**What we need**
An autonomous mobile robot with a lift top. It drives under a trolley that carries a storage tote, lifts both and takes them away. Robot, trolley and tote are sold as one set.

**Who it is for**
- Small factories, stores and laboratories that buy from a catalogue and have no automation engineer.
- Their staff push totes by hand all day.

**Load and duty**
- 20 kg, placed anywhere in the tote.
- Eight hours on a charge, at 1 m/s or more.
- Later carts will have lifting faces 550 to 660 mm above the floor. Any cart must end at least 40 mm off the floor.
- Full lift stroke in under 10 s.
- Docking must succeed with the robot 10 mm off to one side.

**Size and mass**
- Robot: at most 720 x 530 mm in plan and 75 kg.
- Carrying its load: passes a 1,000 mm doorway and stays under 1,200 mm high.

**Place of use**
- Dry, level indoor floors with joints and hollows up to 3 mm. IP20.
- People walk around it: ISO 3691-4, an emergency stop at each end, no open shear points in the lift.

**Must fit**
- Nesting tote, about 100 litres: rim 704 x 516 mm, floor 572 x 384 mm, with a recess 408 x 144 x 10 mm in its underside.
- Our flat floor charger, with two sprung shoes 56 mm apart.

**Making and cost**
- 120 sets a year.
- We are a sheet-metal and machining shop. This volume doesn't pay for hard moulds or press tools.
- Mid-priced: cost matters, but after safety.
- Routine service on site with hand tools; a battery change may be a workshop job.

The designer's answer:

**What the brief comes down to**

I allow 67 kg for the robot, 8 kg for the trolley and 2.5 kg for the tote. With 20 kg of load, 97.5 kg rolls. The lift raises about 36 kg, including some 5.5 kg of its own top: 353 N.

The hard cases are a load in a corner of the tote, a stop at full speed, and the lift starting from low down.

**1. How the robot gets under the trolley**

The trolley has low rails on its short ends and a back rail. Its front long side is open below the top rail, and the robot drives in there, crosswise. A trolley open at one short end would be narrower in travel, but its legs would stand only 490 mm apart, too close for a 473 mm robot and the joints.

The back rail's underside is at 416 mm and the deck at 402 mm, so 14 mm remain, or 12.5 mm over the screw heads. Dog-point screws in drilled uprights fix that rail's height.

**2. Lift: two short scissor stages**

The platen travels 228 mm. A single scissor working from 10° to 39° would need links of 228 / (sin 39° − sin 10°) = 500 mm, and the lift base is 364 mm long. A single column can't hide 228 mm of stroke in the 131 mm between base and head when lowered. Two stages of 250 mm links fit.

- Thrust is 2W / tan θ. Our trolley is met at 31°, which takes 1.2 kN. A 550 mm cart is met at 18°, which takes 2.2 kN. At the very bottom it would be 4.0 kN.
- The motor gives 4.1 N m on a 5 mm lead at 90%, or 4.6 kN. A peak of 7 kN is in hand for friction, so the lift can restart under full load from any height.
- Screw and motor in line would be 342 + 182 = 524 mm long. A 1:1 toothed belt puts the motor beside the screw.
- The links are S355 steel, 26 x 6.35 mm. A flat bar pinned between each pair of inner links holds both at one angle when the load is off centre.
- A pleated bellows covers the scissor through its whole travel. At the top it stands 298 mm high. Its five pleats hold 323 mm of cloth; four would hold 306 mm and be drawn almost flat.

**3. Seating and centring the trolley**

Four rubber pads stand on a 350 mm square and reach 195 mm from the centre. A compact 20 kg load against the tote's end wall has its centre about 260 mm out. The centre of trolley, tote and load then lies 20 x 260 / 30.5 = 170 mm out, so the trolley stays seated without hooks.

Two 36 mm cones with 5 mm tips enter 36.8 mm openings, so they catch from (36.8 − 5) / 2 = 15.9 mm aside. One opening of each pair is a slot, so the pins' spacing can't jam. A second pair at right angles lets the trolley also sit lengthwise, when it is rolled over the robot by hand. Two inductive sensors confirm that the trolley lies on the pads.

**4. Six wheels on an uneven floor**

Driven wheels at mid-length let the robot turn on the spot about its own centre. On a rigid frame with four castors, a hollow would unload them. So each driven wheel shares a rocker with a front castor, and the rear castors share a cross beam.

- The rockers swing ±4°, nearly 15 mm between wheel and castor.
- A spring at each rocker's castor end gives 12 N/mm x 10.5 mm = 126 N and presses the driven wheel down.
- With a free beam the frame would stand on three points, with little margin against tipping sideways under the high load. So the beam bears on two polyurethane springs: 2 x 400 N/mm x 58² = 2.7 kN m/rad. The price: with an estimated 160 N on the rear castors of the empty robot, one of them lifts once the floor differs by 160 x 145 / 2,700,000 x 290 = 2.5 mm across them. The driven wheels stay down.

**5. Driving and stopping**

Accelerating at 1.2 m/s² takes 117 N, plus about 19 N of rolling drag. Two wheels at 11 N m on a 75 mm radius give 293 N. The gearboxes' bearings carry the wheels.

The spring brakes, of 0.19 N m at the motor, give about 58 N at each tyre: 115 / 97.5 = 1.2 m/s², or 0.12 g. A much stronger brake would pitch the frame, which I estimate begins at 0.20 g with the load in a corner.

**6. Seeing people**

Two safety scanners hang upside down at the ends and look through an open slot 155 mm above the floor. The slot continues into the side panels, so each scanner sees nearly 240°. Stop buttons, scanners and wheel encoders go to a two-channel safety controller.

**7. Energy and wiring**

The battery holds 25.6 V x 40 Ah = 1,024 Wh; eight hours at 110 W take 880 Wh. It sits low in the middle and drops out from below. Two brass contacts, 56 mm apart, look down on the charger's shoes.

Power runs on one tray and signals on the other. The wheel motors' leads roll in half loops of 43 and 35 mm radius over the rocker pivots. The lift's leads go down through hollow posts; those from its head are clipped along two links, with a loop at each end pivot.

**Making 120 a year**

- Frame walls and bulkheads: 5052 aluminium, laser-cut and folded. Screws enter clinch nuts, because the sheet is too thin for good threads.
- Floor plate, top plate, lift plates, links and lugs: laser-cut, then drilled, reamed or tapped in jigs.
- Pivot hubs, pins and posts: turned.
- Blocks and crossbar: milled.
- Covers: 3 mm ABS, thermoformed and routed, with generous radii. Injection moulds wouldn't pay.
- Cover lugs: printed in ABS.
- Trolley: sawn tube in bought set-screw joints; only the grid under the tote is welded.
- Bought: gearmotors, battery, scanners, ball screw, castors, bellows, tote.

**Order of assembly**

1. Weld the walls to the floor plate.
2. Fit the charge contacts, stop brackets, buffers and springs. Build rockers and beam on the bench, lower them on their dowels and screw them from below.
3. Fit the wheel guards, stop buttons, bulkheads and loaded trays.
4. Add the top plate with posts, scanners and controls, then the end covers and top cover.
5. Fit the deck pan. Build the lift on its base and screw it to the posts.
6. Lower deck and bellows over the scissor; screw on the platen.
7. Fit the wheels, raise the plugged-in battery and close the side panels.
8. Assemble the trolley and set the tote on it.

The wheels come off sideways behind the side panels. For a battery change, eye bolts replace the deck screws, and the robot is hoisted on to stands.

**Check against the brief**

- 20 kg anywhere: seating met. Platen tilt, estimated at up to 0.7°, is to be tested.
- Carts of 550 to 660 mm: met. The lowered pins end at 503 mm and the pads rise to 710 mm, nearly 50 mm above the highest face. With the load in a corner, a tilt of 0.7° lowers the corner castor, 427 mm out, by 5 mm, which leaves 44 mm. Links that stopped at 38° would lift 500 x (sin 39° − sin 38°) = 6.8 mm less, and a 660 mm cart would just miss the 40 mm. Our own trolley rises 57 mm.
- Stroke under 10 s: met, 52 mm at 7.8 mm/s = 6.7 s, plus a short creep at the end.
- 10 mm docking error: met by geometry; sliding a loaded trolley is to be tested.
- Speed: met, 1.18 m/s. Eight hours: met on paper by a new battery, with 880 of 1,024 Wh at an estimated 110 W. Below 86% of its capacity it falls short, so the draw must be measured, and a larger battery or an age for its replacement settled.
- Robot size: met, 644 x 473 mm over buttons and side panels. Mass: 67 kg estimated, to be weighed.
- Doorway: met, about 840 mm with the trolley's castors swung out. Height: met, 1,070 mm when lifted.
- 3 mm floors: to be tested. The driven wheels follow them, but a rear castor of the empty robot may lift from 2.5 mm. Over a 3 mm hollow it hangs 3 − 2.5 = 0.5 mm clear while the other five wheels carry the robot, so the beam springs stay stiff for sideways stability.
- Tote: met, its recess of 408 x 144 x 10 mm takes the trolley's two stops, 399 mm over both, 136 mm wide and 8 mm high. Charger: the spacing of 56 mm is met. The contacts' faces are 21 mm above the floor, and whether the shoes reach them must be asked of the buyer.
- Stop at each end: met. Shear points: the scissor is covered, but the docking cones can still pinch a hand put under the tote, and the trolley's back rail comes down to 14 mm above the deck, so this is only partly met. The safety controller holds the lift while the scanners see anyone within reach of the cones or the back rail. Where the scanners are blind, side sensors must do the same. The fields leave out the trolley's legs, and whether these can hide a person has to be checked.
- ISO 3691-4 and IP20: to be tested.
- Hand-tool service: met, except the battery, which needs a hoist.
- Cost: not costed; parts and working hours must be priced before release.
- Use without an automation engineer: not shown. How such staff set up routes and scanner fields has to be worked out.

**Weak spots**

- The driven wheels carry only about 40% of the laden weight, so a full stop needs a friction of 0.12 / 0.4 = 0.3. With the load in a rear corner, I estimate 0.4 at the lighter wheel. At 0.3 that wheel slides, and the robot stops in about 0.6 m; the scanner fields reach 0.9 m.
- Ramp and brakes are held to 1.2 m/s², which is 0.14 g with the rolling drag. At 1.6 m/s² it would be 0.18 g, a thin margin against pitching at 0.20 g. The price is a longer stop: 1.18² / (2 x 1.2) = 0.58 m. That leaves 0.9 − 0.58 = 0.32 m of the fields for response time and the scanners' tolerance, which must be checked.
- A wedge beside each side panel, about 270 mm wide at the panel and reaching 480 mm from the robot's middle, stays unseen. A safety sensor in each side panel must watch it, looking under the trolley's low rail, and bar turning while anyone stands there; its type has to be worked out.
- If both the bottom sensor and the encoder fail, the drive's stall brings the lift's motor plate to about its yield point. The plate must become thicker or the drive's current limit lower, and a test must then prove it.

**Open points**

The model that follows doesn't have the side sensors yet. Release waits for them, and for the changes, pricing, tests and checks named above.

design.py (build123d, millimetres) builds the pieces and their assembly, and ends with product, the parts list, where each made piece names the folder of its shop programs. Its other words: bodies: what moves as one, the first standing still; joins: how the copies of a body hold; joints: a tree, each at 0 in the pose drawn; stops: copies that meet at the end of a range; loops: pins that close a linkage; couples: gears, screws, belts and cables; rolls: how it runs on the floor; springs: their two ends; cables: drawn only; order: each copy with the way it comes from, and how far; show: about six seconds of the product at work; along: threaded on before the wire is fixed; slings: cloth or cord fast to two bodies; bends: pressed aside as the other moves; carries: the load of its use; yearly: how many are made in a year; spec: the ratings, loads, sizes and flows of such a product; drives: what moves each axis; tools: tool points with their payload; unit: two parts of one bought reducer or screw. Part 1 of 4:

FILE: design.py
"""Autonomous mobile robot with a scissor lift top, its tube trolley and its tote."""
import functools
import math

from build123d import *


# Stock sheet and plate, and the inside radii of their bends
THIN, DOCK_T, SHEET, DECK_T, PLATE, THICK = 1.9, 2.66, 3.42, 4.76, 6.35, 9.53
THIN_R, SHEET_R = 2, 4.5
SET_BACK = SHEET + SHEET_R
PITCH = {3: 0.5, 4: 0.7, 5: 0.8, 6: 1, 8: 1.25, 10: 1.5, 12: 1, 22: 1}
CLEAR = {3: 3.4, 4: 4.5, 5: 5.5, 6: 6.6, 8: 9}
CLINCH_HOLE, STANDOFF_HOLE, SINK, LEAD_IN = 6.4, 4.2, 2.24, 0.5
BLOCK_THREAD, PLATE_THREAD, FOOT_THREAD, SHAFT_THREAD, STUB_THREAD, POST_THREAD, STEM_THREAD = 13, 11, 12, 15, 12, 19, 24  # depths
SIDES = (-1, 1)


def four(x, y):
    """The corners of a pattern about the origin."""
    return [(i * x, j * y) for i in SIDES for j in SIDES]


def ring(d, count, start=0):
    """Points on a bolt circle."""
    turns = [math.radians(start + 360 * k / count) for k in range(count)]
    return [(d / 2 * math.cos(a), d / 2 * math.sin(a)) for a in turns]


def sin(angle):
    return math.sin(math.radians(angle))


def cos(angle):
    return math.cos(math.radians(angle))


def tan(angle):
    return math.tan(math.radians(angle))


# Covers: lengths and widths are halves, from the middle of the body
BODY_X, BODY_Y, CORNER_R, END_R, SIDE_R, WALL = 320, 226, 65, 1200, 4000, 3
SKIRT_Z, SLOT_LOW, SLOT_HIGH, BAND_Z, BODY_Z = 28, 143, 167, 272, 292
BAND_LEAN, SKIRT_LEAN, TAIL_X = 5, 2, 178
LIP_R, LIP_CUT, HEM_R, HEM_CUT, SHOULDER_R = 12, 4.5, 20, 6, 40
LINER_T, LINER_INSET, LINER_X, LINER_NOTCH, GLUE_LINE = 2, 3.5, 205, 74, 0.18  # the slot is open between its two black liners
SLOT_BACK = (133, 16)
FORM_PLAY = 0.3  # what a formed wall or a trimmed edge may come out over size
PANEL_OUT = WALL + FORM_PLAY
PANEL_X, PANEL_FOOT_X, PANEL_Z, PANEL_TOP_Y, PANEL_BEVEL = 225, 218, 33, 162, 16
FIELD_R, FIELD_Z, FIELD_RISE, FIELD_SLOPE = 143, 188, 7, 9
STRIP_X, STRIP_END, STRIP_H = 137, 222, 15  # the side slots are open between grey sills, so that each scanner sees past the round field
STRIP_START, STRIP_L, SCAN_ANGLE, SILL_TONGUE_Y, SILL_GLUE = (130, 221), 98, 119, 198, 0.1  # a light strip closes each along the scanner's last ray
STRIP_WAY, STRIP_FACE = Vector(cos(SCAN_ANGLE), sin(SCAN_ANGLE)), Vector(sin(SCAN_ANGLE), -cos(SCAN_ANGLE))
SCAN_Z = (SLOT_LOW + SLOT_HIGH) / 2
PANEL_SCREW_X, PANEL_SCREW_Z = 202, (91, 197)
PANEL_TOP_SCREW, SHOULDER_L, SHOULDER_THREAD, PANEL_WASHER = (150, 174), 8, 7, 2
CUP_AT, CUP_D, CUP_BORE, CUP_FLOOR = (258, 118), 20, 15, 6
STOP_Z, STOP_D, STOP_X = 84, 68, 294
CONTROL_X, CONTROL_Y, CONTROL_Z, CONTROL_LOW_Z, CONTROL_STEP, CONTROL_D, ISOLATOR_HOLE = 280, 119, 230, 194, 19, 29, 24
CONTROL_HOLES = [(side * CONTROL_STEP, z) for z in (CONTROL_Z, CONTROL_LOW_Z) for side in SIDES]
BUTTON_HOLE = 22.3  # IEC 60947-5-1 mounting hole
LUG_SCREW, LUG_H, BAND_LUG_SCREW, BAND_LUG_H = (284, 52), 11, (283, 30), 7

# Frame
FLOOR_Z, FLOOR_X, FLOOR_Y, SPINE_Y = 26, 294, 205, 76
FLOOR_TOP = FLOOR_Z + THICK
SPACER_H = 25
TOP_Z = BODY_Z - WALL - SPACER_H
FRAME_Z = TOP_Z - PLATE
BAY_Y, BULKHEAD_X, FLANGE, FLANGE_HOLE = 60, 182, 30, 20
WALL_END_Z, WALL_TAB_X, WALL_TAB, TAB_PLAY = (112, 246), 85, (30, 8), 0.2
WALL_SCREW_X, WALL_SCREW_Z = (-130, 0, 130), (132, 228)
BULKHEAD_SCREW_Y, LEG_Y, TAB_H = 165, 184, 30
ARM_Y, ARM_Z = 100, (126, 144.5)  # an arm under the scan plane carries each of a bulkhead's legs
WAY_X, WAY_Y, WAY_Z, WAY_L, WAY_H, WAY_R = 65, 120, 230, 92, 26, 9
TRAY_Z, TRAY_Y, TRAY_L, TRAY_W, TRAY_LIP = 176, 143, 356, 122, 14
TRAY_SCREW = (BULKHEAD_X + SHEET - FLANGE_HOLE, 25)
BATTERY, BATTERY_SCREW = (310, 112, 172), (130, 35)
BATTERY_TOP, PLUG, PLUG_NOSE, PLUG_FLANGE, PLUG_SCREW = FLOOR_Z + BATTERY[2], (50, 36, 18), 14, 6, 25
HATCH, HATCH_SCREW = (167, 58), (120, 74)  # the battery goes in from below, already plugged in
KEYHOLE_D, KEYHOLE_RUN = 11.5, 10  # its tray hangs on the slackened screws until it is slid off them, toward -x and away from the charge contacts
CHARGE_X, CHARGE_Y, CHARGE_PLATE, CHARGE_SCREW, CHARGE_T = 194, 28, (22, 62), (13, 53), 6
CONTACT_NECK, CONTACT_D, CONTACT_L, CONTACT_RAMP, CONTACT_GAP = 10, 32, 14.5, 3, 3  # they look down through the floor plate, on to the sprung shoes of a flat charger
NECK_L, NECK_GRIP = CHARGE_T + 0.6, 0.08  # their knurled necks are pressed through the plate, and stand proud of the thickest sheet
SCANNER_X, SCANNER_Z, SCANNER_SCREW, HANGER_SCREW = 262, 222, (28, 28), (18, 63)
CONTROL_SCREW = (CONTROL_X - 16, 24)
STOP_SCREW = (STOP_X - 18, 18)
RADIO_X = -150

# Running gear
WHEEL_D, WHEEL_W, TRACK, AXLE_Z = 150, 40, 340, 75
WHEEL_PCD, HUB_D, HUB_FLANGE, HUB_L, HUB_Y = 54, 36, 8, 32, 148
GEARBOX_Y, GEARBOX_PILOT, GEARBOX_PCD, AXLE_D, MOTOR_RISE = 134, 50, 70, 20, 35
KEY_W, KEY_L, KEY_DEPTH = 6, 22, 2.8  # DIN 6885 A
# Levers and springs put over 40% of the laden weight on the driven wheels. With 20 kg in a corner of the tote the frame would pitch at 0.2 g; ramp and brakes stop it at 0.12 g, or 0.14 g with the rolling drag
ROCKER_X, ROCKER_Y, ROCKER_SWING, ROCKER_BELLY = 140, GEARBOX_Y + THICK / 2, 4, 20
SEAT, SEAT_PIVOT, SEAT_FLOOR, SEAT_GAP, SEAT_SCREW = (40, 70, 50), 35, 10, 42.3, (12, 28)
DOWEL_D, DOWEL_L, DOWEL_DEPTH, DOWEL_FIT, DOWEL_PLAY = 5, 16, 9, 0.03, 0.1  # ISO 2338; they set a wheel's toe within 0.1 degrees
ROCKER_Z = FLOOR_TOP + SEAT_PIVOT
PIVOT_HUB_D, PIVOT_HUB_L, PIVOT_SHOULDER_D = 24, 40, 30
CLIP_GROOVE = (10, 1.3)  # DIN 6799
BUFFER_ARM, BUFFER_D, BUFFER_H, BUFFER_INSET = 58, 25, 10, 5
BEAM_SPRING_H, BEAM_PRELOAD = SEAT_PIVOT - ROCKER_BELLY, 1  # two polyurethane springs bear on the beam, so that its castors steady the frame
TALL_BUFFER_AT, TALL_BUFFER_H, TONGUE_W = (ROCKER_X + 95, 58), 35, 50  # under the tongue of each rocker's castor pad
CASTOR_X, CASTOR_Y, CASTOR_H, CASTOR_D, CASTOR_TRAIL, CASTOR_SCREW, CASTOR_PLATE = 230, 145, 88, 65, 20, 23, 5
SPRING_D, SPRING_WIRE, SPRING_COILS, SPRING_FREE, SPRING_L = 35, 3.5, 4, 63, CASTOR_H - FLOOR_TOP  # 12 N/mm: it lifts the tongue with 130 N, and so presses the driven wheel down
GUARD_X, GUARD_W, GUARD_ROOM, GUARD_SCREW = 86, 46, 13, (-100, 11)

# Electrics on the trays: places along and across
DRIVE_AT = [(-128, 0), (-78, 0), (-28, 0)]
CONTACTOR_AT = [(20, -28), (20, 28)]
FUSE_AT, BLOCK_AT, CONVERTER_AT = (65, -28), (65, 28), (136, 0)
PRECHARGE_AT, CHARGE_RELAY_AT = (104, -28), (104, 28)
COMPUTER_AT, SAFETY_AT, BOARD_AT = (-92, 0), (2, 0), (95, 0)
LONG_FIX, SHORT_FIX = 35, 14
DRIVE_H, CONTACTOR_H, UNIT_H, COMPUTER_H, SAFETY_H = 28, 34, 26, 34, 30
BOARD, BOARD_R, BOARD_SCREW, STANDOFF_H = (100, 84, 1.6), 3, (45, 37), 8
SOCKETS = {"supply": (7, 33), "computer": (-42, 15), "safety": (-42, -10), "near lights": (25, -34), "far lights": (-25, 34),
           "top limit": (42, 4), "bottom limit": (42, 20), "load": (42, -12)}
BEND = 3.3  # a cable's bend radius, in diameters
LOOP_X, LOOP_Z, MOTOR_LOOP_R, ENCODER_LOOP_R = 125, 193, 43, 35  # the wheels' leads roll in a free half turn over each rocker's pivot
TIE_HOLE, TIE_HOLE_Z = 5, (222, 238)  # their upper legs are tied to the bay wall

# Deck
POST_AT, POST_D, POST_BORE, POST_PCD, GROMMET_HOLE = (160, 120), 52, 18, 32, 14
POST_COLLAR = (50.5, 59, 3)  # stretched over the post
PAN_Z, PAN_X, PAN_Y, PAN_SLOPE, PAN_SIDE = 326, 186, 146, 60, 56
DECK_X, DECK_Y, DECK_R, DECK_Z, DECK_H, DECK_EDGE = 270, 185, 20, 402, 35, 3
DECK_SCREW = (240, 152)
HOIST_BAR = (11, DECK_SCREW[1] + 13)  # to hoist the robot, eye bolts M8 x 20 take the place of the deck screws in two steel bars

# Bellows
CREST_X, CREST_Y, FOLD, FOLD_PITCH, FOLDS, CLOTH = 180, 145, 18, 50, 5, 1
ROOT_X, ROOT_Y, CUFF_LAP, CLAMP_W, CLAMP_GAP = CREST_X - FOLD, CREST_Y - FOLD, 18, 18, 4
TUCK, TOP_FLANK = 4, 12  # deep enough to leave the pleats 92% open at the top of the lift; the upper cuff is as wide as the lower, to clear the scissor
LOW_CLAMP_SCREWS, EAR_SCREWS, EAR_R = four(60, ROOT_Y + 14), four(CREST_X + 3, CREST_Y + 3), 8
HEAD_X, HEAD_Y = ROOT_X - TUCK - 2, ROOT_Y - TUCK - 2  # the lift head passes through deck and pleats
HIGH_CLAMP_SCREWS = [*four(HEAD_X - 6, 75), *four(60, HEAD_Y - 6)]

# Scissor
LINK_L, LINK_W, LINK_ANGLE, LINK_LOW, LINK_HIGH = 250, 26, 31, 10, 39
PIN_D, PIN_PLAY, SPIGOT_D, SPIGOT_L, BUSH_D, BUSH_L, BUSH_FLANGE, BUSH_GRIP = 12, 0.04, 10, 6, 14, 6, 1, 0.04
INNER_Y, END_PLAY, END_WASHER = 86, 0.3, 3
OUTER_Y = INNER_Y + PLATE + BUSH_FLANGE + END_PLAY
TIE_AT, TIE_W, TIE_T = LINK_L / 4, 30, 12  # a pinned flat bar keeps each pair of inner links at one angle under a load off centre
TIE_PIN_X, TIE_PIN_D, TIE_PIN_L, TIE_PIN_DEPTH, TIE_PIN_GRIP = 9, 5, 16, 11, 0.04  # ISO 8752, 5.5 across before they are driven in
# The head's leads are clipped to the inner face of an inner link and the outer face of an outer one, where no link passes
CLIP_AT, CLIP_REACH, CLIP_W, CLIP_T, LOOM_D, HEAD_CLIP_X = (-85, -20, 85), 13, 10, 1.2, 6.6, -90
CLIP_RISE = LOOM_D / 2 + CLIP_T
PIVOT_H, PIVOT_BACK, FIXED_X = 22, 15, -128
BASE_Z = PAN_Z + THIN
BASE_TOP = BASE_Z + PLATE
LOW_Z = BASE_TOP + PIVOT_H
SPAN, STAGE = LINK_L * cos(LINK_ANGLE), LINK_L * sin(LINK_ANGLE)
NUT_X, MID_Z, HIGH_Z = FIXED_X + SPAN, LOW_Z + STAGE, LOW_Z + 2 * STAGE
NUT_IN, NUT_OUT = SPAN - LINK_L * cos(LINK_LOW), SPAN - LINK_L * cos(LINK_HIGH)
DROP = 2 * (STAGE - LINK_L * sin(LINK_LOW))
ROLLER_D, ROLLER_PLAY, ROLLER_FLANGE, OVERRUN = 20, 0.1, 1, 0.3
TRACK_X, TRACK_RUN = NUT_X - (NUT_IN + NUT_OUT) / 2, NUT_OUT - NUT_IN + 2 * OVERRUN
TRACK_L, TRACK_SCREW, LUG_L, LUG_FIX = 100, 43, 36, 12
LOW_TRACK_Y = OUTER_Y + ROLLER_FLANGE + END_PLAY + THICK / 2
HIGH_TRACK_Y = OUTER_Y - ROLLER_FLANGE - 2 * END_PLAY - THICK / 2
BASE_LUG_Y, PLATEN_LUG_Y = INNER_Y + PLATE - THICK / 2, OUTER_Y + THICK / 2
HEAD_Z = HIGH_Z + PIVOT_H
HEAD_TOP = HEAD_Z + PLATE
PLATEN_Z, PAD, PAD_AT = HEAD_TOP + CLOTH, (40, 40, 3), 175  # the pads stand on a square, under the outer bearers either way round
SEAT_SENSOR_AT, SEAT_SENSOR_SINK, SEAT_SENSOR_NECK = (34, 42), 4, (5, 8)
CROSSBAR, TRUNNION_L, TRUNNION_DEPTH, TRUNNION_D, TRUNNION_GRIP = (30, 2 * (INNER_Y - END_PLAY), 40), 40, 22, 12.04, 0.04

# Lift drive
SCREW_D, LEAD, NUT_D, NUT_PCD, NUT_FLANGE = 16, 5, 28, 38, 10  # DIN 69051 form B nut
NUT_SEAT, NUT_SHOULDER, NUT_THREAD = NUT_D + 1, NUT_FLANGE + 0.15, 8  # it floats on four shoulder screws, and takes only the thrust
THRUST_X, THRUST, THRUST_SCREW = -140, (36, 54, 43), (9, 20)
MOTOR_PLATE_SCREWS = [(y, z) for y in (-21, 21) for z in (1, 12)]
TAIL_BLOCK_X, TAIL_BLOCK, TAIL_SCREW = 157, (14, 50, 43), 19
CAP_GAP = 0.15  # the motor plate bears on the bearings, not on their block
BEARING_W, THRUST_BEARING_D, TAIL_BEARING_D, THRUST_PASSAGE = 8, 28, 26, 20  # bearings 7001 and 6000
LIFT_MOTOR_Y, LIFT_MOTOR_D, LIFT_MOTOR_L, LIFT_MOTOR_PCD, LIFT_PILOT, BELT_TAKE_UP = 50, 42, 182, 35, 20, 2
PULLEY_X, PULLEY_D, PULLEY_TEETH, BELT_W, BELT_T = -150, 30.7, 20, 15, 1.6  # HTD 5M
PULLEY_L, PULLEY_KEY, PULLEY_KEY_R, PULLEY_KEY_DEPTH, SET_SCREW_AT = 28, 3, 4.7, 1.4, 23.5  # DIN 6885 A
PULLEY_KEY_AT = PULLEY_L - 1 - KEY_L / 2
SENSOR, SENSOR_FIX, SENSOR_Y, SENSOR_GAP = (28, 16, 10), 7, -50, 2  # they switch 2 before each end, and the drive creeps on by its encoder
LIMIT_X = [NUT_X - NUT_OUT - (CROSSBAR[0] + SENSOR[0]) / 2 - SENSOR_GAP, NUT_X - NUT_IN + (CROSSBAR[0] + SENSOR[0]) / 2 + SENSOR_GAP]

# Trolley
TROLLEY_X, TROLLEY_Y, TROLLEY_FOOT, TROLLEY_Z = 350, 245, 150, 688
UPRIGHT_D, LONG_RAIL_D, END_RAIL_D, BEARER_D, TUBE_WALL = 25, 24, 19, 16, 1.5
RAIL_Z = PLATEN_Z + PLATE + PAD[2] + BEARER_D / 2
LOW_RAIL_Z, BACK_RAIL_Z, TUBE_STOP, JOINT_WALL = 170, 428, 15, 1.5
DOG_D, DOG_L, DOG_HOLE, DOG_SCREW_L = 4, 3, 4.2, 10  # ISO 4028 points in the back uprights hold the back rail 14 above the deck
STEM_D, STEM_Z, STEM_COLLAR, STEM_PLUG = 19, 108, 3, 25
# The robot drives in crosswise through the open side; lengthwise, the trolley is rolled over it
DOCK_X, DOCK_PIN_D, DOCK_PLAY, DOCK_DROP = 60, 36, 0.8, 3
DOCK_SHANK, DOCK_TIP_D, SIGHT_D = 8.5, 5, 20  # the cones find the plate from 15 aside
BEARER_Y, COPE_D, SLEEVE_X, SLEEVE_L, SLEEVE_T = 95, 19.05, 240, 70, 2
BEARERS = [side * y for y in (BEARER_Y, PAD_AT) for side in SIDES]
CORNER_BOSS, CORNER_SCREW_L, BOSS_D, BOSS_H = 7.5, 10, 11, 6
# A cup-point screw holds each tube in its socket: place on the tube's axis, way out, and the tube
CORNER_GRIPS = [((36, 0, 0), (0, -1, 0), LONG_RAIL_D), ((0, 31, 0), (1, 0, 0), END_RAIL_D)]
LOW_GRIPS = [((31, 0, 0), (0, 0, -1), END_RAIL_D), ((0, 0, 19), (1, 0, 0), UPRIGHT_D)]
BRACED_GRIPS = [((68, 0, 0), (0, 0, -1), LONG_RAIL_D)]
DOG_RISE = 21
DOG_GRIPS = [((0, 0, DOG_RISE), (1, 0, 0), UPRIGHT_D)]
RED_WHEEL_D, RED_WHEEL_W, RED_TRAIL, RED_SWIVEL = 80, 24, 29, (180, 180, 30, 15)

# Tote: rows of height, half length and half width
TOTE_Z, TOTE_WALL, TOTE_R = RAIL_Z + BEARER_D / 2 + SLEEVE_T, 2.5, 42
TOTE_ROWS = [(0, 286, 192), (216, 314, 220), (219, 318, 224), (340, 332, 238)]
TOTE_RIM, TOTE_LIP, TOTE_RECESS, TOTE_RECESS_Y = 20, 24, 7, 96
TOTE_PANEL, TOTE_PANEL_SLOPE, TOTE_STOP_X = (204, 72, 10), 3, 198  # two stops stand in the raised panel of its floor

BASE = (Align.CENTER, Align.CENTER, Align.MIN)
UP, DOWN, EAST, WEST, NORTH, SOUTH = (0, 0, 1), (0, 0, -1), (1, 0, 0), (-1, 0, 0), (0, 1, 0), (0, -1, 0)


# ---------------------------------------------------------------- features that many pieces share

def at(x, y, z, up=UP):
    """A place whose z axis points along up."""
    return Location(Plane((x, y, z), x_dir=(0, 1, 0) if up[0] else (1, 0, 0), z_dir=up))


def across(x, y, z):
    """The two places at -y and +y, each looking outward."""
    return [at(x, side * y, z, (0, side, 0)) for side in SIDES]


def on_side(x, z, inset=0):
    """A place on the crowned +y side, looking out; inset 0 is the outside of the end covers."""
    angle = math.degrees(math.asin(x / SIDE_R))
    return Pos(0, BODY_Y - SIDE_R, z) * Rot(0, 0, -angle) * at(0, SIDE_R - inset, 0, NORTH)


def holes(places, d, depth=None):
    with Locations(*places):
        Hole(d / 2, depth)


def countersunk(places, size):
    """Holes for ISO 10642 screws."""
    with Locations(*places):
        CounterSinkHole(CLEAR[size] / 2, SINK * size / 2, counter_sink_angle=90)


def lead_in(place, d):
    """Chamfers the mouth of a bore."""
    with Locations(place):
        CounterSinkHole(d / 2, d / 2 + LEAD_IN, 1, 90)


def tapped(places, size, depth):
    """Blind tapped holes, drilled three pitches deeper than the thread."""
    with Locations(*places):
        CounterBoreHole(round(size - PITCH[size], 1) / 2, size / 2, depth, depth + 3 * PITCH[size])


def outline(points, radius=0):
    """A polygon; a third number rounds that corner by a radius of its own."""
    with BuildSketch() as sketch:
        Polygon(*[p[:2] for p in points], align=None)
        for point in points:
            if r := point[2] if len(point) > 2 else radius:
                fillet(sketch.vertices().sort_by_distance((*point[:2], 0))[0], r)
    return sketch.sketch


def folded(points, t=THIN, r=THIN_R):
    """The section of a folded strip: points run along one face, and the metal lies to their left."""
    ways = [(Vector(b) - Vector(a)).normalized() for a, b in zip(points, points[1:])]
    near, far = [], []
    for point, a, b in zip(points, [ways[0], *ways], [*ways, ways[-1]]):
        across = Vector(-a.Y - b.Y, a.X + b.X) * (t / (1 + a.dot(b)))
        turn = a.cross(b).Z
        radii = (0, 0) if abs(turn) < 1e-6 else (r + t, r) if turn > 0 else (r, r + t)
        near.append((*point, radii[0]))
        far.append((point[0] + across.X, point[1] + across.Y, radii[1]))
    return outline(near + far[::-1])


def flange(corner, out, up, width, angle=90):
    """A flange of the frame's sheet; corner is the middle of its outer edge, out runs along the sheet, and it stands toward up."""
    plane = Plane(corner, x_dir=out, z_dir=Vector(out).cross(Vector(up)))
    extrude(plane * folded([(-2 * SET_BACK, 0), (0, 0), (FLANGE * cos(angle), FLANGE * sin(angle))], SHEET, SHEET_R), width / 2, both=True)


def turned(points, mode=Mode.ADD):
    """A body of revolution about z from (radius, height) points."""
    revolve(Plane.XZ * outline(points), Axis.Z, mode=mode)


def rod(start, way, d, length, mode=Mode.ADD):
    with Locations(at(*start, way)):
        Cylinder(d / 2, length, align=BASE, mode=mode)


def block(x0, x1, y0, y1, z0, z1, mode=Mode.ADD):
    with Locations(((x0 + x1) / 2, (y0 + y1) / 2, (z0 + z1) / 2)):
        Box(abs(x1 - x0), abs(y1 - y0), abs(z1 - z0), mode=mode)


def rounded(x, y, r):
    """A rectangle of half sizes x and y."""
    return outline([(-x, -y), (x, -y), (x, y), (-x, y)], r)


def stack(rows, mode=Mode.ADD):
    """A ruled body through rows of (height, half length, half width, corner radius)."""
    loft([Plane.XY.offset(z) * rounded(x, y, r) for z, x, y, r in rows], ruled=True, mode=mode)


def post_screws(x, y):
    """The two screws of the post at x, y, square to the deck's diagonal."""
    return [(x + dx, y + dy) for dx, dy in ring(POST_PCD, 2, -45 if x * y > 0 else 45)]


POST_SCREWS = [p for post in four(*POST_AT) for p in post_screws(*post)]


# ---------------------------------------------------------------- covers

def plan(length, inset=0):
    """The body seen from above: crowned sides, bowed ends and round corners."""
    side_centre, end_centre = Vector(0, BODY_Y - SIDE_R), Vector(length - END_R, 0)
    line, far, near = end_centre - side_centre, SIDE_R - CORNER_R, END_R - CORNER_R
    opening = math.degrees(math.acos((far ** 2 + line.length ** 2 - near ** 2) / (2 * far * line.length)))
    corner = side_centre + line.normalized().rotate(Axis.Z, -opening) * far
    crown, bow = math.degrees(math.asin(corner.X / far)), math.degrees(math.asin(corner.Y / near))
    with BuildSketch() as sketch:
        with BuildLine():
            for turn, k in ((0, 1), (180, -1)):
                CenterArc((k * corner.X, -k * corner.Y), CORNER_R - inset, turn - 90 + crown, 90 - crown - bow)
                CenterArc(end_centre * k, END_R - inset, turn - bow, 2 * bow)
                CenterArc(corner * k, CORNER_R - inset, turn + bow, 90 - crown - bow)
                CenterArc(side_centre * k, SIDE_R - inset, turn + 90 - crown, 2 * crown)
        make_face()
    return sketch.sketch


def leaning(z0, z1, upright_z, lean, inset, low_r, high_r):
    """The body between two heights, with round edges; its ends lean in by lean above upright_z."""
    with BuildPart() as body:
        loft([Plane.XY.offset(z) * plan(BODY_X - (z - upright_z) * tan(lean), inset) for z in (z0 + inset, z1 - inset)], ruled=True)
        fillet(body.edges().group_by(Axis.Z)[0], low_r - inset)
        fillet(body.edges().group_by(Axis.Z)[-1], high_r - inset)
    return body.part


@functools.cache
def band_form(inset):
    return leaning(SLOT_HIGH - LIP_CUT, BAND_Z + 2 * LIP_R, SLOT_HIGH, BAND_LEAN, inset, LIP_R, LIP_R)


@functools.cache
def skirt_form(inset):
    return leaning(SKIRT_Z - HEM_CUT, SLOT_LOW + LIP_CUT, SLOT_LOW, -SKIRT_LEAN, inset, HEM_R, LIP_R)


@functools.cache
def top_form(inset):
    flare = SHOULDER_R - math.sqrt(SHOULDER_R ** 2 - (SHOULDER_R - BODY_Z + BAND_Z) ** 2)
    with BuildPart() as body:
        foot = BODY_Z - SHOULDER_R - WALL
        extrude(Plane.XY.offset(foot) * plan(BODY_X - (BAND_Z - SLOT_HIGH) * tan(BAND_LEAN), inset - flare), BODY_Z - inset - foot)
        fillet(body.edges().group_by(Axis.Z)[-1], SHOULDER_R - inset)
    return body.part


def panel_slab(rise, inset):
    """The crowned face and bevelled shoulder of the +y side panel, the face standing out by rise."""
    face, top = BODY_Y + PANEL_OUT + rise - inset, BODY_Z + PANEL_OUT - inset
    bevel_y = BODY_Y - PANEL_BEVEL + (PANEL_OUT - inset) * tan(22.5)
    with BuildPart() as slab:
        section = outline([(0, PANEL_Z - 20), (face, PANEL_Z - 20), (face, top - face + bevel_y, 9 - inset), (bevel_y, top, 23 - inset), (0, top)])
        axis = Axis((0, BODY_Y - SIDE_R, 0), UP)
        revolve((Plane.YZ * section).rotate(axis, -4), axis, 8)
    return slab.part


@functools.cache
def panel_form(inset):
    """The side panel with its raised round field."""
    radius = FIELD_R - inset * math.hypot(1, FIELD_SLOPE / FIELD_RISE)
    with BuildPart() as body:
        with Locations(at(0, BODY_Y + PANEL_OUT - 2 * FIELD_RISE, FIELD_Z, NORTH)):
            Cone(radius + 1.7 * FIELD_SLOPE, radius - 2.3 * FIELD_SLOPE, 4 * FIELD_RISE, align=BASE, rotation=(0, 0, 90))
        add(Pos(0, 0, -1) * panel_slab(FIELD_RISE, inset), mode=Mode.INTERSECT)
        add(panel_slab(0, inset))
    return body.part


def end_cover(form, x, z0, z1):
    """A thermoformed wall, trimmed to its share of the +x end."""
    add(form(0))
    add(form(WALL), mode=Mode.SUBTRACT)
    block(x, 2 * BODY_X, -2 * BODY_Y, 2 * BODY_Y, z0, z1, Mode.INTERSECT)


def tail_holes(z, inset=0):
    """Where the two side panels' screws pass the +x end."""
    return [on_side(PANEL_SCREW_X, z, inset), Rot(0, 0, 180) * on_side(-PANEL_SCREW_X, z, inset)]


def make_band():
    with BuildPart() as band:
        end_cover(band_form, TAIL_X, SLOT_HIGH, BAND_Z)
        holes(tail_holes(PANEL_SCREW_Z[1]), CLEAR[6], 10)
    return band.part


def make_control_band():
    with BuildPart() as band:
        add(make_band())
        *devices, isolator = BAND_HOLES
        holes(devices, CONTROL_D + 2, 40)
        holes([isolator], ISOLATOR_HOLE, 40)
    return band.part


def make_skirt():
    with BuildPart() as skirt:
        end_cover(skirt_form, TAIL_X, SKIRT_Z, SLOT_LOW)
        holes(tail_holes(PANEL_SCREW_Z[0]), CLEAR[6], 10)
        holes([at(BODY_X, 0, STOP_Z, EAST)], STOP_D + 4, 40)
    return skirt.part


def make_slot_liner():
    """Floor or ceiling of the open slot; its notch slides over the scanner's hood."""
    with BuildPart() as liner:
        with BuildSketch():
            add(plan(BODY_X, LINER_INSET))
            split(bisect_by=Plane.YZ.offset(LINER_X))
            SlotCenterToCenter(2 * SCANNER_X, LINER_NOTCH, mode=Mode.SUBTRACT)
        extrude(amount=LINER_T)
    return liner.part


def make_slot_back():
    with BuildPart() as back:
        extrude(rounded(*SLOT_BACK, 2), LINER_T)
    return back.part


def make_band_lug():
    with BuildPart() as lug:
        x, y = BAND_LUG_SCREW
        extrude(Plane.XY.offset(TOP_Z) * outline([(x - 9, -y - 14, 4), (BODY_X, -y - 14), (BODY_X, y + 14), (x - 9, y + 14, 4)]), BAND_LUG_H, dir=UP)
        add(band_form(WALL), mode=Mode.INTERSECT)
        holes([(x, side * y, TOP_Z) for side in SIDES], CLEAR[5])
    return lug.part


def make_skirt_lug():
    with BuildPart() as lug:
        x, y = LUG_SCREW
        extrude(Plane.XY.offset(FLOOR_TOP) * outline([(x - 8, -y - 12, 4), (BODY_X, -y - 12), (BODY_X, y + 12), (x - 8, y + 12, 4), (x - 8, y - 12, 4),
                                                      (STOP_X + 3, y - 12, 4), (STOP_X + 3, 12 - y, 4), (x - 8, 12 - y, 4)]), LUG_H, dir=UP)
        add(skirt_form(WALL), mode=Mode.INTERSECT)
        holes([(x, side * y) for side in SIDES], 6)
    return lug.part


def make_top_cover():
    with BuildPart() as cover:
        add(top_form(0))
        add(top_form(WALL), mode=Mode.SUBTRACT)
        split(bisect_by=Plane.XY.offset(BAND_Z + 2 * FORM_PLAY))
        holes(four(*POST_AT), POST_D + 2)
        holes(four(*CUP_AT), CUP_D + 1.5)
        holes(four(*PANEL_TOP_SCREW), CLEAR[6])
    return cover.part


def panel_notches():
    """What the router takes from the panel's +x edge: the light slot, and the taper below it."""
    low, high = SCAN_Z - STRIP_H / 2, SCAN_Z + STRIP_H / 2
    return [(PANEL_X, high), (STRIP_X, high, 3.5), (STRIP_X, low, 3.5), (PANEL_X, low), (PANEL_FOOT_X, PANEL_Z)]


def make_side_panel():
    with BuildPart() as panel:
        add(panel_form(0))
        add(panel_form(WALL), mode=Mode.SUBTRACT)
        edge = [(PANEL_X, BODY_Z + 10), *panel_notches()]
        face = outline(edge + [(-p[0], *p[1:]) for p in edge[::-1]])
        extrude(Plane.XZ.offset(-PANEL_TOP_Y) * face, BODY_Y, dir=NORTH, mode=Mode.INTERSECT)
        holes([on_side(side * PANEL_SCREW_X, z) for side in SIDES for z in PANEL_SCREW_Z], CLEAR[6], 10)
        holes([(side * PANEL_TOP_SCREW[0], PANEL_TOP_SCREW[1], BODY_Z) for side in SIDES], CLEAR[6], 10)
    return panel.part


def make_light_strip():
    with BuildPart() as strip:
        extrude(rounded(STRIP_L / 2, STRIP_H / 2, 1), WALL)
    return strip.part


def make_slot_sill():
    """Floor or ceiling of a side slot; its curved edge is bonded to the panel, and its tongue lies between the liners."""
    outer, inner = Vector(STRIP_START) + STRIP_WAY * 10, Vector(STRIP_START) - STRIP_WAY * STRIP_L
    with BuildPart() as sill:
        with BuildSketch():
            add(outline([(outer.X, outer.Y), (inner.X, inner.Y), (LINER_X - 1, inner.Y, 3), (LINER_X - 1, SILL_TONGUE_Y, 3), (STRIP_END, SILL_TONGUE_Y, 6), (STRIP_END, outer.Y)]))
            with Locations((0, BODY_Y - SIDE_R)):
                Circle(SIDE_R + FORM_PLAY - SILL_GLUE, mode=Mode.INTERSECT)
        extrude(amount=LINER_T / 2, both=True)
    return sill.part


def make_cover_cup():
    with BuildPart() as cup:
        r, h = CUP_D / 2, BODY_Z - TOP_Z + FORM_PLAY / 2
        turned([(CLEAR[8] / 2, 0), (r - 0.5, 0), (r, 0.5), (r, h), (r + 2, h), (r + 2, h + 1.5), (CUP_BORE / 2, h + 1.5), (CUP_BORE / 2, CUP_FLOOR), (CLEAR[8] / 2, CUP_FLOOR)])
    return cup.part


# ---------------------------------------------------------------- deck

def make_post():
    with BuildPart() as post:
        h = PAN_Z - TOP_Z
        Cylinder(POST_D / 2, h, align=BASE)
        Hole(POST_BORE / 2)
        chamfer(post.edges().filter_by(GeomType.CIRCLE), 1)
        tapped([at(x, y, z, up) for x, y in ring(POST_PCD, 2) for z, up in ((0, DOWN), (h, UP))], 8, POST_THREAD)
    return post.part


def make_deck_pan():
    rise, set_back = DECK_Z - DECK_T - PAN_Z, (THIN + THIN_R) * tan(PAN_SLOPE / 2)
    flat_x, flat_y, wide = PAN_X - set_back, PAN_Y - set_back, DECK_Y - 9
    end_leg = (rise - THIN) / sin(PAN_SLOPE) - 5
    with BuildPart() as pan:
        extrude(rounded(flat_x, flat_y, 0), THIN)
        for turn, reach, half, leg in ((0, PAN_X, flat_y, end_leg), (90, PAN_Y, flat_x, PAN_SIDE), (180, PAN_X, flat_y, end_leg), (270, PAN_Y, flat_x, PAN_SIDE)):
            section = Plane.XZ.rotated((0, 0, turn))
            slope = lambda s, reach=reach: (reach + s * cos(PAN_SLOPE), s * sin(PAN_SLOPE))
            extrude(section * folded([(reach - 5, 0), (reach, 0), slope(5)]), half, both=True)
            flare = half + PAN_SIDE * cos(PAN_SLOPE)
            wing = [(4, half), (PAN_SIDE, flare)] + ([(PAN_SIDE + 9, wide), (leg, wide)] if leg > PAN_SIDE else [])
            face = Rot(0, 0, turn) * Pos(reach, 0, 0) * Rot(0, -PAN_SLOPE, 0) * outline([(s, -w) for s, w in wing] + wing[::-1])
            extrude(face, THIN, dir=Vector(-sin(PAN_SLOPE), 0, cos(PAN_SLOPE)).rotate(Axis.Z, turn))
            if leg > PAN_SIDE:
                extrude(section * folded([slope(leg - 1), slope(leg + 5), (DECK_SCREW[0] + 12, rise - THIN)]), wide, both=True)
        holes(four(*POST_AT), POST_BORE)
        holes(POST_SCREWS, CLEAR[8])
        holes(four(*DECK_SCREW), CLEAR[8])
    return pan.part


HOIST_THREADS = [(0, side * DECK_SCREW[1]) for side in SIDES]


def make_hoist_bar():
    """It lies under a ledge of the pan, close to the wall that takes the pull down to the posts."""
    with BuildPart() as bar:
        extrude(rounded(*HOIST_BAR, 4), THICK)
        holes(HOIST_THREADS, 8)
    return bar.part


def make_deck_plate(edge=DECK_EDGE):
    with BuildPart() as deck:
        extrude(rounded(DECK_X, DECK_Y, DECK_R), DECK_T)
        if edge:
            fillet(deck.edges().group_by(Axis.Z)[-1], edge)
        extrude(rounded(ROOT_X - 3, ROOT_Y - 3, 6), DECK_T, mode=Mode.SUBTRACT)
        holes(four(*DECK_SCREW), CLEAR[8])
        holes(EAR_SCREWS, CLINCH_HOLE)
        holes(LOW_CLAMP_SCREWS, CLEAR[4])
    return deck.part


def make_deck_rim():
    with BuildPart() as rim:
        x, y, seam = DECK_X, DECK_Y, 0.2
        extrude(folded([(-seam, y), (-x, y), (-x, -y), (x, -y), (x, y), (seam, y)], THIN, DECK_R - THIN), DECK_H - DECK_T, dir=UP)
    return rim.part


def make_bellows():
    height = PLATEN_Z - DECK_Z
    pleats = [(CLOTH + k * FOLD_PITCH / 2, FOLD if k % 2 else -TUCK) for k in range(1, 2 * FOLDS)]
    folds = [(CLOTH, 0), *pleats, (pleats[-1][0] + TOP_FLANK, 0)]
    with BuildPart() as bellows:
        stack([(z, ROOT_X + out, ROOT_Y + out, 0) for z, out in [*folds, (height, 0)]])
        extrude(rounded(ROOT_X + CLAMP_W + 3, ROOT_Y + CLAMP_W + 3, 6), CLOTH)
        with Locations(*EAR_SCREWS):
            Cylinder(EAR_R - 1, CLOTH, align=BASE)
        stack([(z, ROOT_X + out - CLOTH, ROOT_Y + out - CLOTH, 0) for z, out in [(-1, 0), *folds, (height - CLOTH, 0)]], Mode.SUBTRACT)
        extrude(rounded(ROOT_X - CUFF_LAP, ROOT_Y - CUFF_LAP, 3), height, mode=Mode.SUBTRACT)
        holes(LOW_CLAMP_SCREWS, CLEAR[4], 2)
        holes(EAR_SCREWS, CLEAR[5], 2)
        holes([(x, y, height) for x, y in HIGH_CLAMP_SCREWS], CLEAR[5], 2)
    return bellows.part


def make_bellows_clamp():
    with BuildPart() as clamp:
        x, y = ROOT_X + CLAMP_GAP, ROOT_Y + CLAMP_GAP
        extrude(outline([(0.5, y), (x, y, 1.5), (x, -y, 1.5), (0.5, -y), (0.5, -y - CLAMP_W), (x + CLAMP_W, -y - CLAMP_W, 6), (x + CLAMP_W, y + CLAMP_W, 6), (0.5, y + CLAMP_W)]), DECK_T, dir=UP)
        with Locations(*[p for p in EAR_SCREWS if p[0] > 0]):
            Cylinder(EAR_R, DECK_T, align=BASE)
            Hole(CLEAR[5] / 2)
        holes([p for p in LOW_CLAMP_SCREWS if p[0] > 0], 4)
    return clamp.part


# ---------------------------------------------------------------- trolley and tote

def make_tube(d, length):
    with BuildPart() as tube:
        Cylinder(d / 2, length)
        Hole(d / 2 - TUBE_WALL)
    return tube.part


UPRIGHT_L = TROLLEY_Z - TROLLEY_FOOT - STEM_COLLAR
LONG_RAIL_L, END_RAIL_L = 2 * (TROLLEY_X - TUBE_STOP), 2 * (TROLLEY_Y - TUBE_STOP)


def make_upright():
    return make_tube(UPRIGHT_D, UPRIGHT_L)


DOG_SEAT = at(-UPRIGHT_D / 2, 0, BACK_RAIL_Z + DOG_RISE - TROLLEY_Z + UPRIGHT_L / 2, WEST)


def make_back_upright():
    with BuildPart() as tube:
        add(make_upright())
        holes([DOG_SEAT], DOG_HOLE, 2 * TUBE_WALL)
    return tube.part


def make_long_rail():
    return make_tube(LONG_RAIL_D, LONG_RAIL_L)


def make_end_rail():
    return make_tube(END_RAIL_D, END_RAIL_L)


def make_low_rail():
    return make_tube(END_RAIL_D, END_RAIL_L)


def make_bearer():
    """Its ends are notched to the end rails that it is welded to."""
    with BuildPart() as bearer:
        add(make_tube(BEARER_D, 2 * TROLLEY_X - 12))
        holes([at(0, 0, side * TROLLEY_X, EAST) for side in SIDES], COPE_D)
    return bearer.part


def make_grip_sleeve():
    with BuildPart() as sleeve:
        Cylinder(BEARER_D / 2 + SLEEVE_T, SLEEVE_L)
        Hole(BEARER_D / 2)
        block(-0.5, 0.5, -BEARER_D, 0, -SLEEVE_L, SLEEVE_L, Mode.SUBTRACT)
    return sleeve.part


def make_docking_plate():
    """It bridges the bearers, a little under their axes; a hole and a slot take the pins, lengthwise or crosswise."""
    with BuildPart() as plate:
        y = BEARER_Y - math.sqrt((BEARER_D / 2) ** 2 - DOCK_DROP ** 2)
        with BuildSketch():
            add(rounded(DOCK_X + 32, y, 3))
            with PolarLocations(DOCK_X, 2, 0, 180):
                SlotCenterToCenter(4, DOCK_PIN_D + DOCK_PLAY, mode=Mode.SUBTRACT)
        extrude(amount=DOCK_T)
        holes([(-DOCK_X, 0), (0, -DOCK_X)], DOCK_PIN_D + DOCK_PLAY)
        holes([(0, 0)], SIGHT_D)
    return plate.part


def make_tote_stop():
    """It sits between the inner bearers, y up from their axes."""
    top, half = TOTE_Z - RAIL_Z + TOTE_PANEL[2] - 2, TOTE_PANEL[1] - 6
    with BuildPart() as stop:
        side = [(BEARER_Y - 5, 0), (BEARER_Y - 5, BEARER_D / 2), (half + 3, BEARER_D / 2, 2), (half - 1, top, 3)]
        extrude(outline(side + [(-p[0], *p[1:]) for p in side[::-1]]), DOCK_T / 2, both=True)
        holes([(k * BEARER_Y, 0) for k in SIDES], BEARER_D)
    return stop.part


def make_tube_joint(host, low, high, sockets, grips, brace=False, bolt=False):
    """A set-screw joint: a sleeve along z round the host tube, and sockets of (way, tube, reach)."""
    with BuildPart() as joint:
        rod((0, 0, low), UP, host + 2 * JOINT_WALL + 0.5, high - low)
        for way, d, reach in sockets:
            rod((0, 0, 0), way, d + 2 * JOINT_WALL, reach)
        for point, way, d in grips:
            rod(point, way, BOSS_D, d / 2 + BOSS_H)
            rod(point, way, 6, d / 2 + BOSS_H, Mode.SUBTRACT)
        if brace:
            extrude(Plane.XZ * outline([(12, low + 2), (40, -9), (33, -9), (12, low + 13)]), 3, both=True)
        if bolt:
            rod((0, 0, 0), WEST, 12, host / 2 + CORNER_BOSS)
            rod((0, 0, 0), WEST, 6, host, Mode.SUBTRACT)
        Hole(host / 2)
        for way, d, reach in sockets:
            rod(tuple(Vector(way) * TUBE_STOP), way, d, reach, Mode.SUBTRACT)
    return joint.part


def make_tube_cap():
    with BuildPart() as cap:
        r = UPRIGHT_D / 2
        turned([(0, 2), (r, 2, 1), (r, 0), (r - TUBE_WALL + 0.04, 0), (r - TUBE_WALL + 0.04, -11), (r - 2.5, -12), (r - 4, -12), (r - 4, 0), (0, 0)])
    return cap.part


def make_castor_stem():
    with BuildPart() as stem:
        h, r, plug = TROLLEY_FOOT - STEM_Z, STEM_D / 2, UPRIGHT_D / 2 - TUBE_WALL + 0.02
        top = h + STEM_COLLAR + STEM_PLUG
        turned([(0, 0), (r - 0.5, 0), (r, 0.5), (r, h), (UPRIGHT_D / 2, h), (UPRIGHT_D / 2, h + STEM_COLLAR), (plug, h + STEM_COLLAR), (plug, top - 1), (plug - 1, top), (0, top)])
        tapped([at(0, 0, 0, DOWN)], 10, STEM_THREAD)
    return stem.part


def make_red_castor_head():
    with BuildPart() as head:
        turned([(0, 20), (4.4, 20), (5, 19.4), (5, 0), (13, 0), (13, -3), (21, -4, 2), (22, -9), (8, -9), (8, -17), (12, -17), (12, -19), (0, -19)])
    return head.part


def make_red_castor_fork():
    with BuildPart() as fork:
        axle = RED_WHEEL_D / 2 - STEM_Z
        turned([(8.1, -9.1), (23, -9.1, 2), (23, -16.9), (8.1, -16.9)])
        cheek = outline([(-17, -14), (30, -14, 6), (RED_TRAIL + 9, axle - 9, 8), (RED_TRAIL - 9, axle - 9, 8), (-17, -24, 5)])
        for side in SIDES:
            extrude(Plane.XZ.offset(side * (RED_WHEEL_W / 2 + 2)) * cheek, 2.5, dir=(0, -side, 0))
        block(14, 27, -RED_WHEEL_W / 2 - 2, RED_WHEEL_W / 2 + 2, -16.9, -14)
        extrude(Plane.XZ * outline([(24, -14), (47, -16), (54, -24), (52, -26), (46, -19), (24, -16.9)]), 9, both=True)
        for d, reach in ((8, 20.5), (13, 19.5)):
            for side in SIDES:
                rod((RED_TRAIL, side * (RED_WHEEL_W / 2 + 2) * (d > 8), axle), (0, side, 0), d, reach - (RED_WHEEL_W / 2 + 2) * (d > 8))
    return fork.part


def make_red_castor_core():
    with BuildPart() as core:
        w = RED_WHEEL_W / 2
        half = [(4.1, w + 1.8), (11, w + 1.8), (13, w - 3), (24, w - 3), (26, w), (29, w)]
        turned(half + [(r, -z) for r, z in half[::-1]])
    return core.part


def make_red_castor_tyre():
    with BuildPart() as tyre:
        w, r = RED_WHEEL_W / 2, RED_WHEEL_D / 2
        turned([(29, -w), (r, -w, 7), (r, w, 7), (29, w)])
    return tyre.part


def tote_form(inset):
    (z0, x0, y0), *_, (z1, x1, y1) = TOTE_ROWS
    with BuildPart() as body:
        stack([(z + inset, x - inset, y - inset, TOTE_R - inset) for z, x, y in TOTE_ROWS])
        fillet(body.edges().group_by(Axis.Z)[0], 10 - inset)
        stack([(z + inset, TOTE_PANEL[0] - lean + inset, TOTE_PANEL[1] - lean + inset, 5 + inset) for z, lean in ((0, 0), (TOTE_PANEL[2], TOTE_PANEL_SLOPE))], Mode.SUBTRACT)
        for side in SIDES:
            low, high = x0 - TOTE_RECESS / 2 - inset, x1 - TOTE_RECESS - 4 - inset
            recess = [(z0 - 1, low, TOTE_RECESS_Y - 12 + inset), (z1 - TOTE_LIP + inset, high - 3, TOTE_RECESS_Y + 8 + inset)]
            loft([Plane.XY.offset(z) * outline([(side * x, -y), (side * (x + 30), -y - 30), (side * (x + 30), y + 30), (side * x, y)]) for z, x, y in recess], mode=Mode.SUBTRACT)
    return body.part


def make_tote():
    z, x, y = TOTE_ROWS[-1]
    with BuildPart() as tote:
        extrude(Plane.XY.offset(z - TOTE_LIP) * rounded(x + TOTE_RIM, y + TOTE_RIM, TOTE_R + TOTE_RIM - 8), TOTE_LIP + TOTE_WALL)
        fillet(tote.edges().group_by(Axis.Z)[-1], 6)
        extrude(Plane.XY.offset(z - TOTE_LIP) * rounded(x + TOTE_RIM - TOTE_WALL, y + TOTE_RIM - TOTE_WALL, TOTE_R + TOTE_RIM - 10), TOTE_LIP - 2, mode=Mode.SUBTRACT)
        add(tote_form(0))
        for side in SIDES:
            grip = outline([(side * (x - 20), z - 62), (side * (x + 8), z - 60, 5), (side * (x + 10), z - 2), (side * (x - 20), z - 2)])
            extrude(Plane.XZ * grip, TOTE_RECESS_Y - 8, both=True)
            for k in SIDES:
                block(side * (x - 20), side * (x + 16), k * (TOTE_RECESS_Y - 8), k * (TOTE_RECESS_Y - 5), z - 60, z - 2)
            block(side * (x - 10), side * (x + 5), 10 - TOTE_RECESS_Y, TOTE_RECESS_Y - 10, z - 70, z - TOTE_LIP - 4, Mode.SUBTRACT)
        add(tote_form(TOTE_WALL), mode=Mode.SUBTRACT)
    return tote.part


# ---------------------------------------------------------------- frame

SEATS = [Pos(ROCKER_X, -ROCKER_Y), Pos(ROCKER_X, ROCKER_Y) * Rot(0, 0, 180), Pos(-CASTOR_X, 0) * Rot(0, 0, 90)]
ENDS = [Rot(0, 0, 0), Rot(0, 0, 180)]
SEAT_SCREWS = [seat * Pos(x, y) for seat in SEATS for x, y in four(*SEAT_SCREW)]
SEAT_DOWELS = [seat * Pos(0, side * SEAT_SCREW[1]) for seat in SEATS for side in SIDES]
BUFFERS = [(ROCKER_X - BUFFER_ARM, side * (ROCKER_Y - BUFFER_INSET)) for side in SIDES]
BEAM_SPRINGS = [(-CASTOR_X, side * BUFFER_ARM) for side in SIDES]
TALL_BUFFERS = [(TALL_BUFFER_AT[0], side * TALL_BUFFER_AT[1]) for side in SIDES]
CHARGE_SCREWS = [(CHARGE_X + x, y) for x, y in four(*CHARGE_SCREW)]
GUARD_SCREWS = [(GUARD_SCREW[0], j * TRACK / 2 + k * GUARD_SCREW[1]) for j, k in four(1, 1)]
FRAME_SCREWS = [(x, j * (BAY_Y + FLANGE_HOLE)) for x in WALL_SCREW_X for j in SIDES] + four(BULKHEAD_X + FLANGE_HOLE, BULKHEAD_SCREW_Y)
HANGER_SCREWS = [(i * SCANNER_X + x, y) for i in SIDES for x, y in four(*HANGER_SCREW)]
CONTROL_SCREWS = [(-CONTROL_SCREW[0], j * CONTROL_Y + k * CONTROL_SCREW[1]) for j, k in four(1, 1)]
RADIO_SCREWS = [(RADIO_X, side * SHORT_FIX) for side in SIDES]

# Reset button, camera and Ethernet socket on the -y side; brake release, key switch, isolator and charging socket on the +y side
CONTROLS = [at(-CONTROL_X, side * CONTROL_Y + y, z, WEST) for side, count in zip(SIDES, (3, 4)) for y, z in CONTROL_HOLES[:count]]
BAND_HOLES = [at(BODY_X, -p.position.Y, p.position.Z, EAST) for p in (*CONTROLS[:5], CONTROLS[6], CONTROLS[5])]


def make_floor_plate():
    with BuildPart() as plate:
        waist, inner = CASTOR_X - 68, (TRACK - WHEEL_W) / 2 - 3
        well = [(73, FLOOR_Y, 12), (73, inner, 5), (46, inner, 5), (46, BAY_Y + 14, 5)]  # open to the side, where the wheel comes off
        quarter = [(FLOOR_X, SPINE_Y, 8), (waist, SPINE_Y, 60), (waist, FLOOR_Y, 12), *well]
        half = quarter + [(-x, y, r) for x, y, r in quarter[::-1]]
        extrude(outline(half + [(-x, -y, r) for x, y, r in half]), THICK, dir=UP)
        extrude(rounded(*HATCH, 8), THICK, mode=Mode.SUBTRACT)
        for side in SIDES:
            x, half = side * WALL_TAB_X, WALL_TAB[0] / 2 + TAB_PLAY
            block(x - half, x + half, -BAY_Y - SHEET - TAB_PLAY, BAY_Y + SHEET + TAB_PLAY, 0, THICK, Mode.SUBTRACT)
        holes(SEAT_SCREWS + four(*LUG_SCREW), CLEAR[6])
        holes(SEAT_DOWELS, DOWEL_D + DOWEL_PLAY)
        holes([(CHARGE_X, side * CHARGE_Y) for side in SIDES], CONTACT_D + 2 * CONTACT_GAP)
        holes(four(*HATCH_SCREW) + BUFFERS + BEAM_SPRINGS + TALL_BUFFERS, 6)
        holes(GUARD_SCREWS + CHARGE_SCREWS + four(*STOP_SCREW), 5)
    return plate.part


def make_battery_tray():
    with BuildPart() as tray:
        with BuildSketch():
            add(rounded(HATCH[0] + 4, HATCH_SCREW[1] + 12, 10))
            with Locations(*[(x + KEYHOLE_RUN / 2, y) for x, y in four(*HATCH_SCREW)]):
                SlotCenterToCenter(KEYHOLE_RUN, CLEAR[6], mode=Mode.SUBTRACT)
        extrude(amount=SHEET)
        holes([(x + KEYHOLE_RUN, y) for x, y in four(*HATCH_SCREW)], KEYHOLE_D)
        holes(four(*BATTERY_SCREW), CLEAR[6])
    return tray.part


def make_bay_wall():
    """Stands on z = 0 with its inner face on y = 0, and two tabs in the floor plate."""
    height, end = FRAME_Z - FLOOR_TOP, BULKHEAD_X - SET_BACK
    low, high = (z - FLOOR_TOP for z in WALL_END_Z)
    with BuildPart() as wall:
        near, far = (WALL_TAB_X + side * WALL_TAB[0] / 2 for side in SIDES)
        half = [(near, 0), (near, -WALL_TAB[1], 1), (far, -WALL_TAB[1], 1), (far, 0), (BATTERY[0] / 2 + 8, 0), (end, low - 10), (end, height - SET_BACK)]
        extrude(Plane.XZ * outline(half + [(-p[0], *p[1:]) for p in half[::-1]]), SHEET, dir=NORTH)
        flange((0, 0, height), UP, NORTH, 2 * (end - 20))
        for side in SIDES:
            flange((side * BULKHEAD_X, SHEET, (low + high) / 2), (side, 0, 0), SOUTH, high - low)
            extrude(Plane.XZ * Pos(side * WAY_X, WAY_Z - FLOOR_TOP) * rounded(WAY_L / 2, WAY_H / 2, WAY_R), SHEET, dir=NORTH, mode=Mode.SUBTRACT)
        holes([at(0, SHEET - FLANGE_HOLE, z - FLOOR_TOP, EAST) for z in WALL_SCREW_Z], CLINCH_HOLE)
        holes([(x, FLANGE_HOLE, height) for x in WALL_SCREW_X], CLINCH_HOLE, 2 * SHEET)
        holes([at(side * LOOP_X, 0, z - FLOOR_TOP, SOUTH) for side in SIDES for z in TIE_HOLE_Z], TIE_HOLE, 2 * SHEET)
    return wall.part


def make_bulkhead():
    """The +x bulkhead, with its inner face on x = 0."""
    crown = math.degrees(math.asin(PANEL_SCREW_X / SIDE_R))
    screw = on_side(PANEL_SCREW_X, 0, WALL).position
    corner_y = screw.Y + (screw.X - BULKHEAD_X) * tan(crown)
    edge, foot, arch = corner_y - SET_BACK * tan(45 + crown / 2), PANEL_SCREW_Z[0] - TAB_H / 2 - 4, TRAY_Z + SHEET_R
    with BuildPart() as bulkhead:
        half = [(BAY_Y + 6, WALL_END_Z[0] + 4, 4), (BAY_Y + 6, ARM_Z[0], 4), (LEG_Y, ARM_Z[0], 6), (LEG_Y, foot, 6), (edge, foot), (edge, ARM_Z[1], 4),
                (ARM_Y, ARM_Z[1], 4), (ARM_Y, arch, 3), (edge, arch), (edge, FRAME_Z - SET_BACK)]
        extrude(Plane.YZ * outline(half + [(-p[0], *p[1:]) for p in half[::-1]]), SHEET, dir=EAST)
        flange((0, 0, FRAME_Z), UP, EAST, 2 * (BULKHEAD_SCREW_Y + 18))
        for side in SIDES:
            flange((SHEET, side * TRAY_Y, TRAY_Z - SHEET), DOWN, WEST, 2 * TRAY_SCREW[1] + 20)
            extrude(Plane.YZ * Pos(side * WAY_Y, WAY_Z) * rounded(WAY_L / 2, WAY_H / 2, WAY_R), SHEET, dir=EAST, mode=Mode.SUBTRACT)
            for z in PANEL_SCREW_Z:
                flange((0, side * corner_y, z), (0, side, 0), EAST, TAB_H, 90 + crown)
        holes([Pos(-BULKHEAD_X, 0) * place for z in PANEL_SCREW_Z for place in tail_holes(z, WALL)], CLINCH_HOLE, 2 * SHEET)
        holes([at(0, side * (BAY_Y + SHEET - FLANGE_HOLE), z, EAST) for side in SIDES for z in WALL_SCREW_Z], CLEAR[6], 2 * SHEET)
        holes([(FLANGE_HOLE, side * BULKHEAD_SCREW_Y, FRAME_Z) for side in SIDES], CLINCH_HOLE, 2 * SHEET)
        holes([(TRAY_SCREW[0] - BULKHEAD_X, j * TRAY_Y + k * TRAY_SCREW[1], TRAY_Z) for j, k in four(1, 1)], CLINCH_HOLE, 2 * SHEET)
    return bulkhead.part


def make_top_plate():
    with BuildPart() as plate:
        extrude(rounded(292, 196, 62), PLATE)
        extrude(rounded(110, 42, 15), PLATE, mode=Mode.SUBTRACT)
        for side in SIDES:
            extrude(Pos(0, side * 138) * rounded(110, 36, 15), PLATE, mode=Mode.SUBTRACT)
        holes(four(*POST_AT), GROMMET_HOLE)
        holes(POST_SCREWS, CLEAR[8])
        holes(FRAME_SCREWS, CLEAR[6])
        holes(HANGER_SCREWS + CONTROL_SCREWS, CLEAR[5])
        holes(RADIO_SCREWS, CLEAR[4])
        holes(four(*CUP_AT), 8)
        holes(four(*BAND_LUG_SCREW) + four(*PANEL_TOP_SCREW), 5)
    return plate.part


def fixings(places, pitch):
    return [(x, y + side * pitch) for x, y in places for side in SIDES]


POWER_SCREWS = fixings([*DRIVE_AT, CONVERTER_AT], LONG_FIX) + fixings([*CONTACTOR_AT, FUSE_AT, BLOCK_AT, PRECHARGE_AT, CHARGE_RELAY_AT], SHORT_FIX)
SIGNAL_SCREWS = fixings([COMPUTER_AT, SAFETY_AT], LONG_FIX)
BOARD_SCREWS = [(BOARD_AT[0] + x, BOARD_AT[1] + y) for x, y in four(*BOARD_SCREW)]


def make_tray(screws, standoffs=()):
    with BuildPart() as tray:
        y = TRAY_W / 2
        extrude(Plane.YZ * folded([(-y, TRAY_LIP), (-y, 0), (y, 0), (y, TRAY_LIP)]), TRAY_L / 2 - 2, both=True)
        holes(four(*TRAY_SCREW), CLEAR[6])
        holes(screws, CLEAR[4])
        if standoffs:
            holes(standoffs, STANDOFF_HOLE)
    return tray.part


def make_power_tray():
    return make_tray(POWER_SCREWS)


def make_signal_tray():
    return make_tray(SIGNAL_SCREWS, BOARD_SCREWS)


def make_scanner_hanger():
    with BuildPart() as hanger:
        leg, top, tip = 48, FRAME_Z - SCANNER_Z - THIN, HANGER_SCREW[1] + 10
        extrude(Plane.YZ * folded([(-tip, top), (-leg, top), (-leg, 0), (leg, 0), (leg, top), (tip, top)]), SCANNER_SCREW[0] + 7, both=True)
        holes(four(*SCANNER_SCREW), CLEAR[5])
        holes(four(*HANGER_SCREW), CLINCH_HOLE)
    return hanger.part
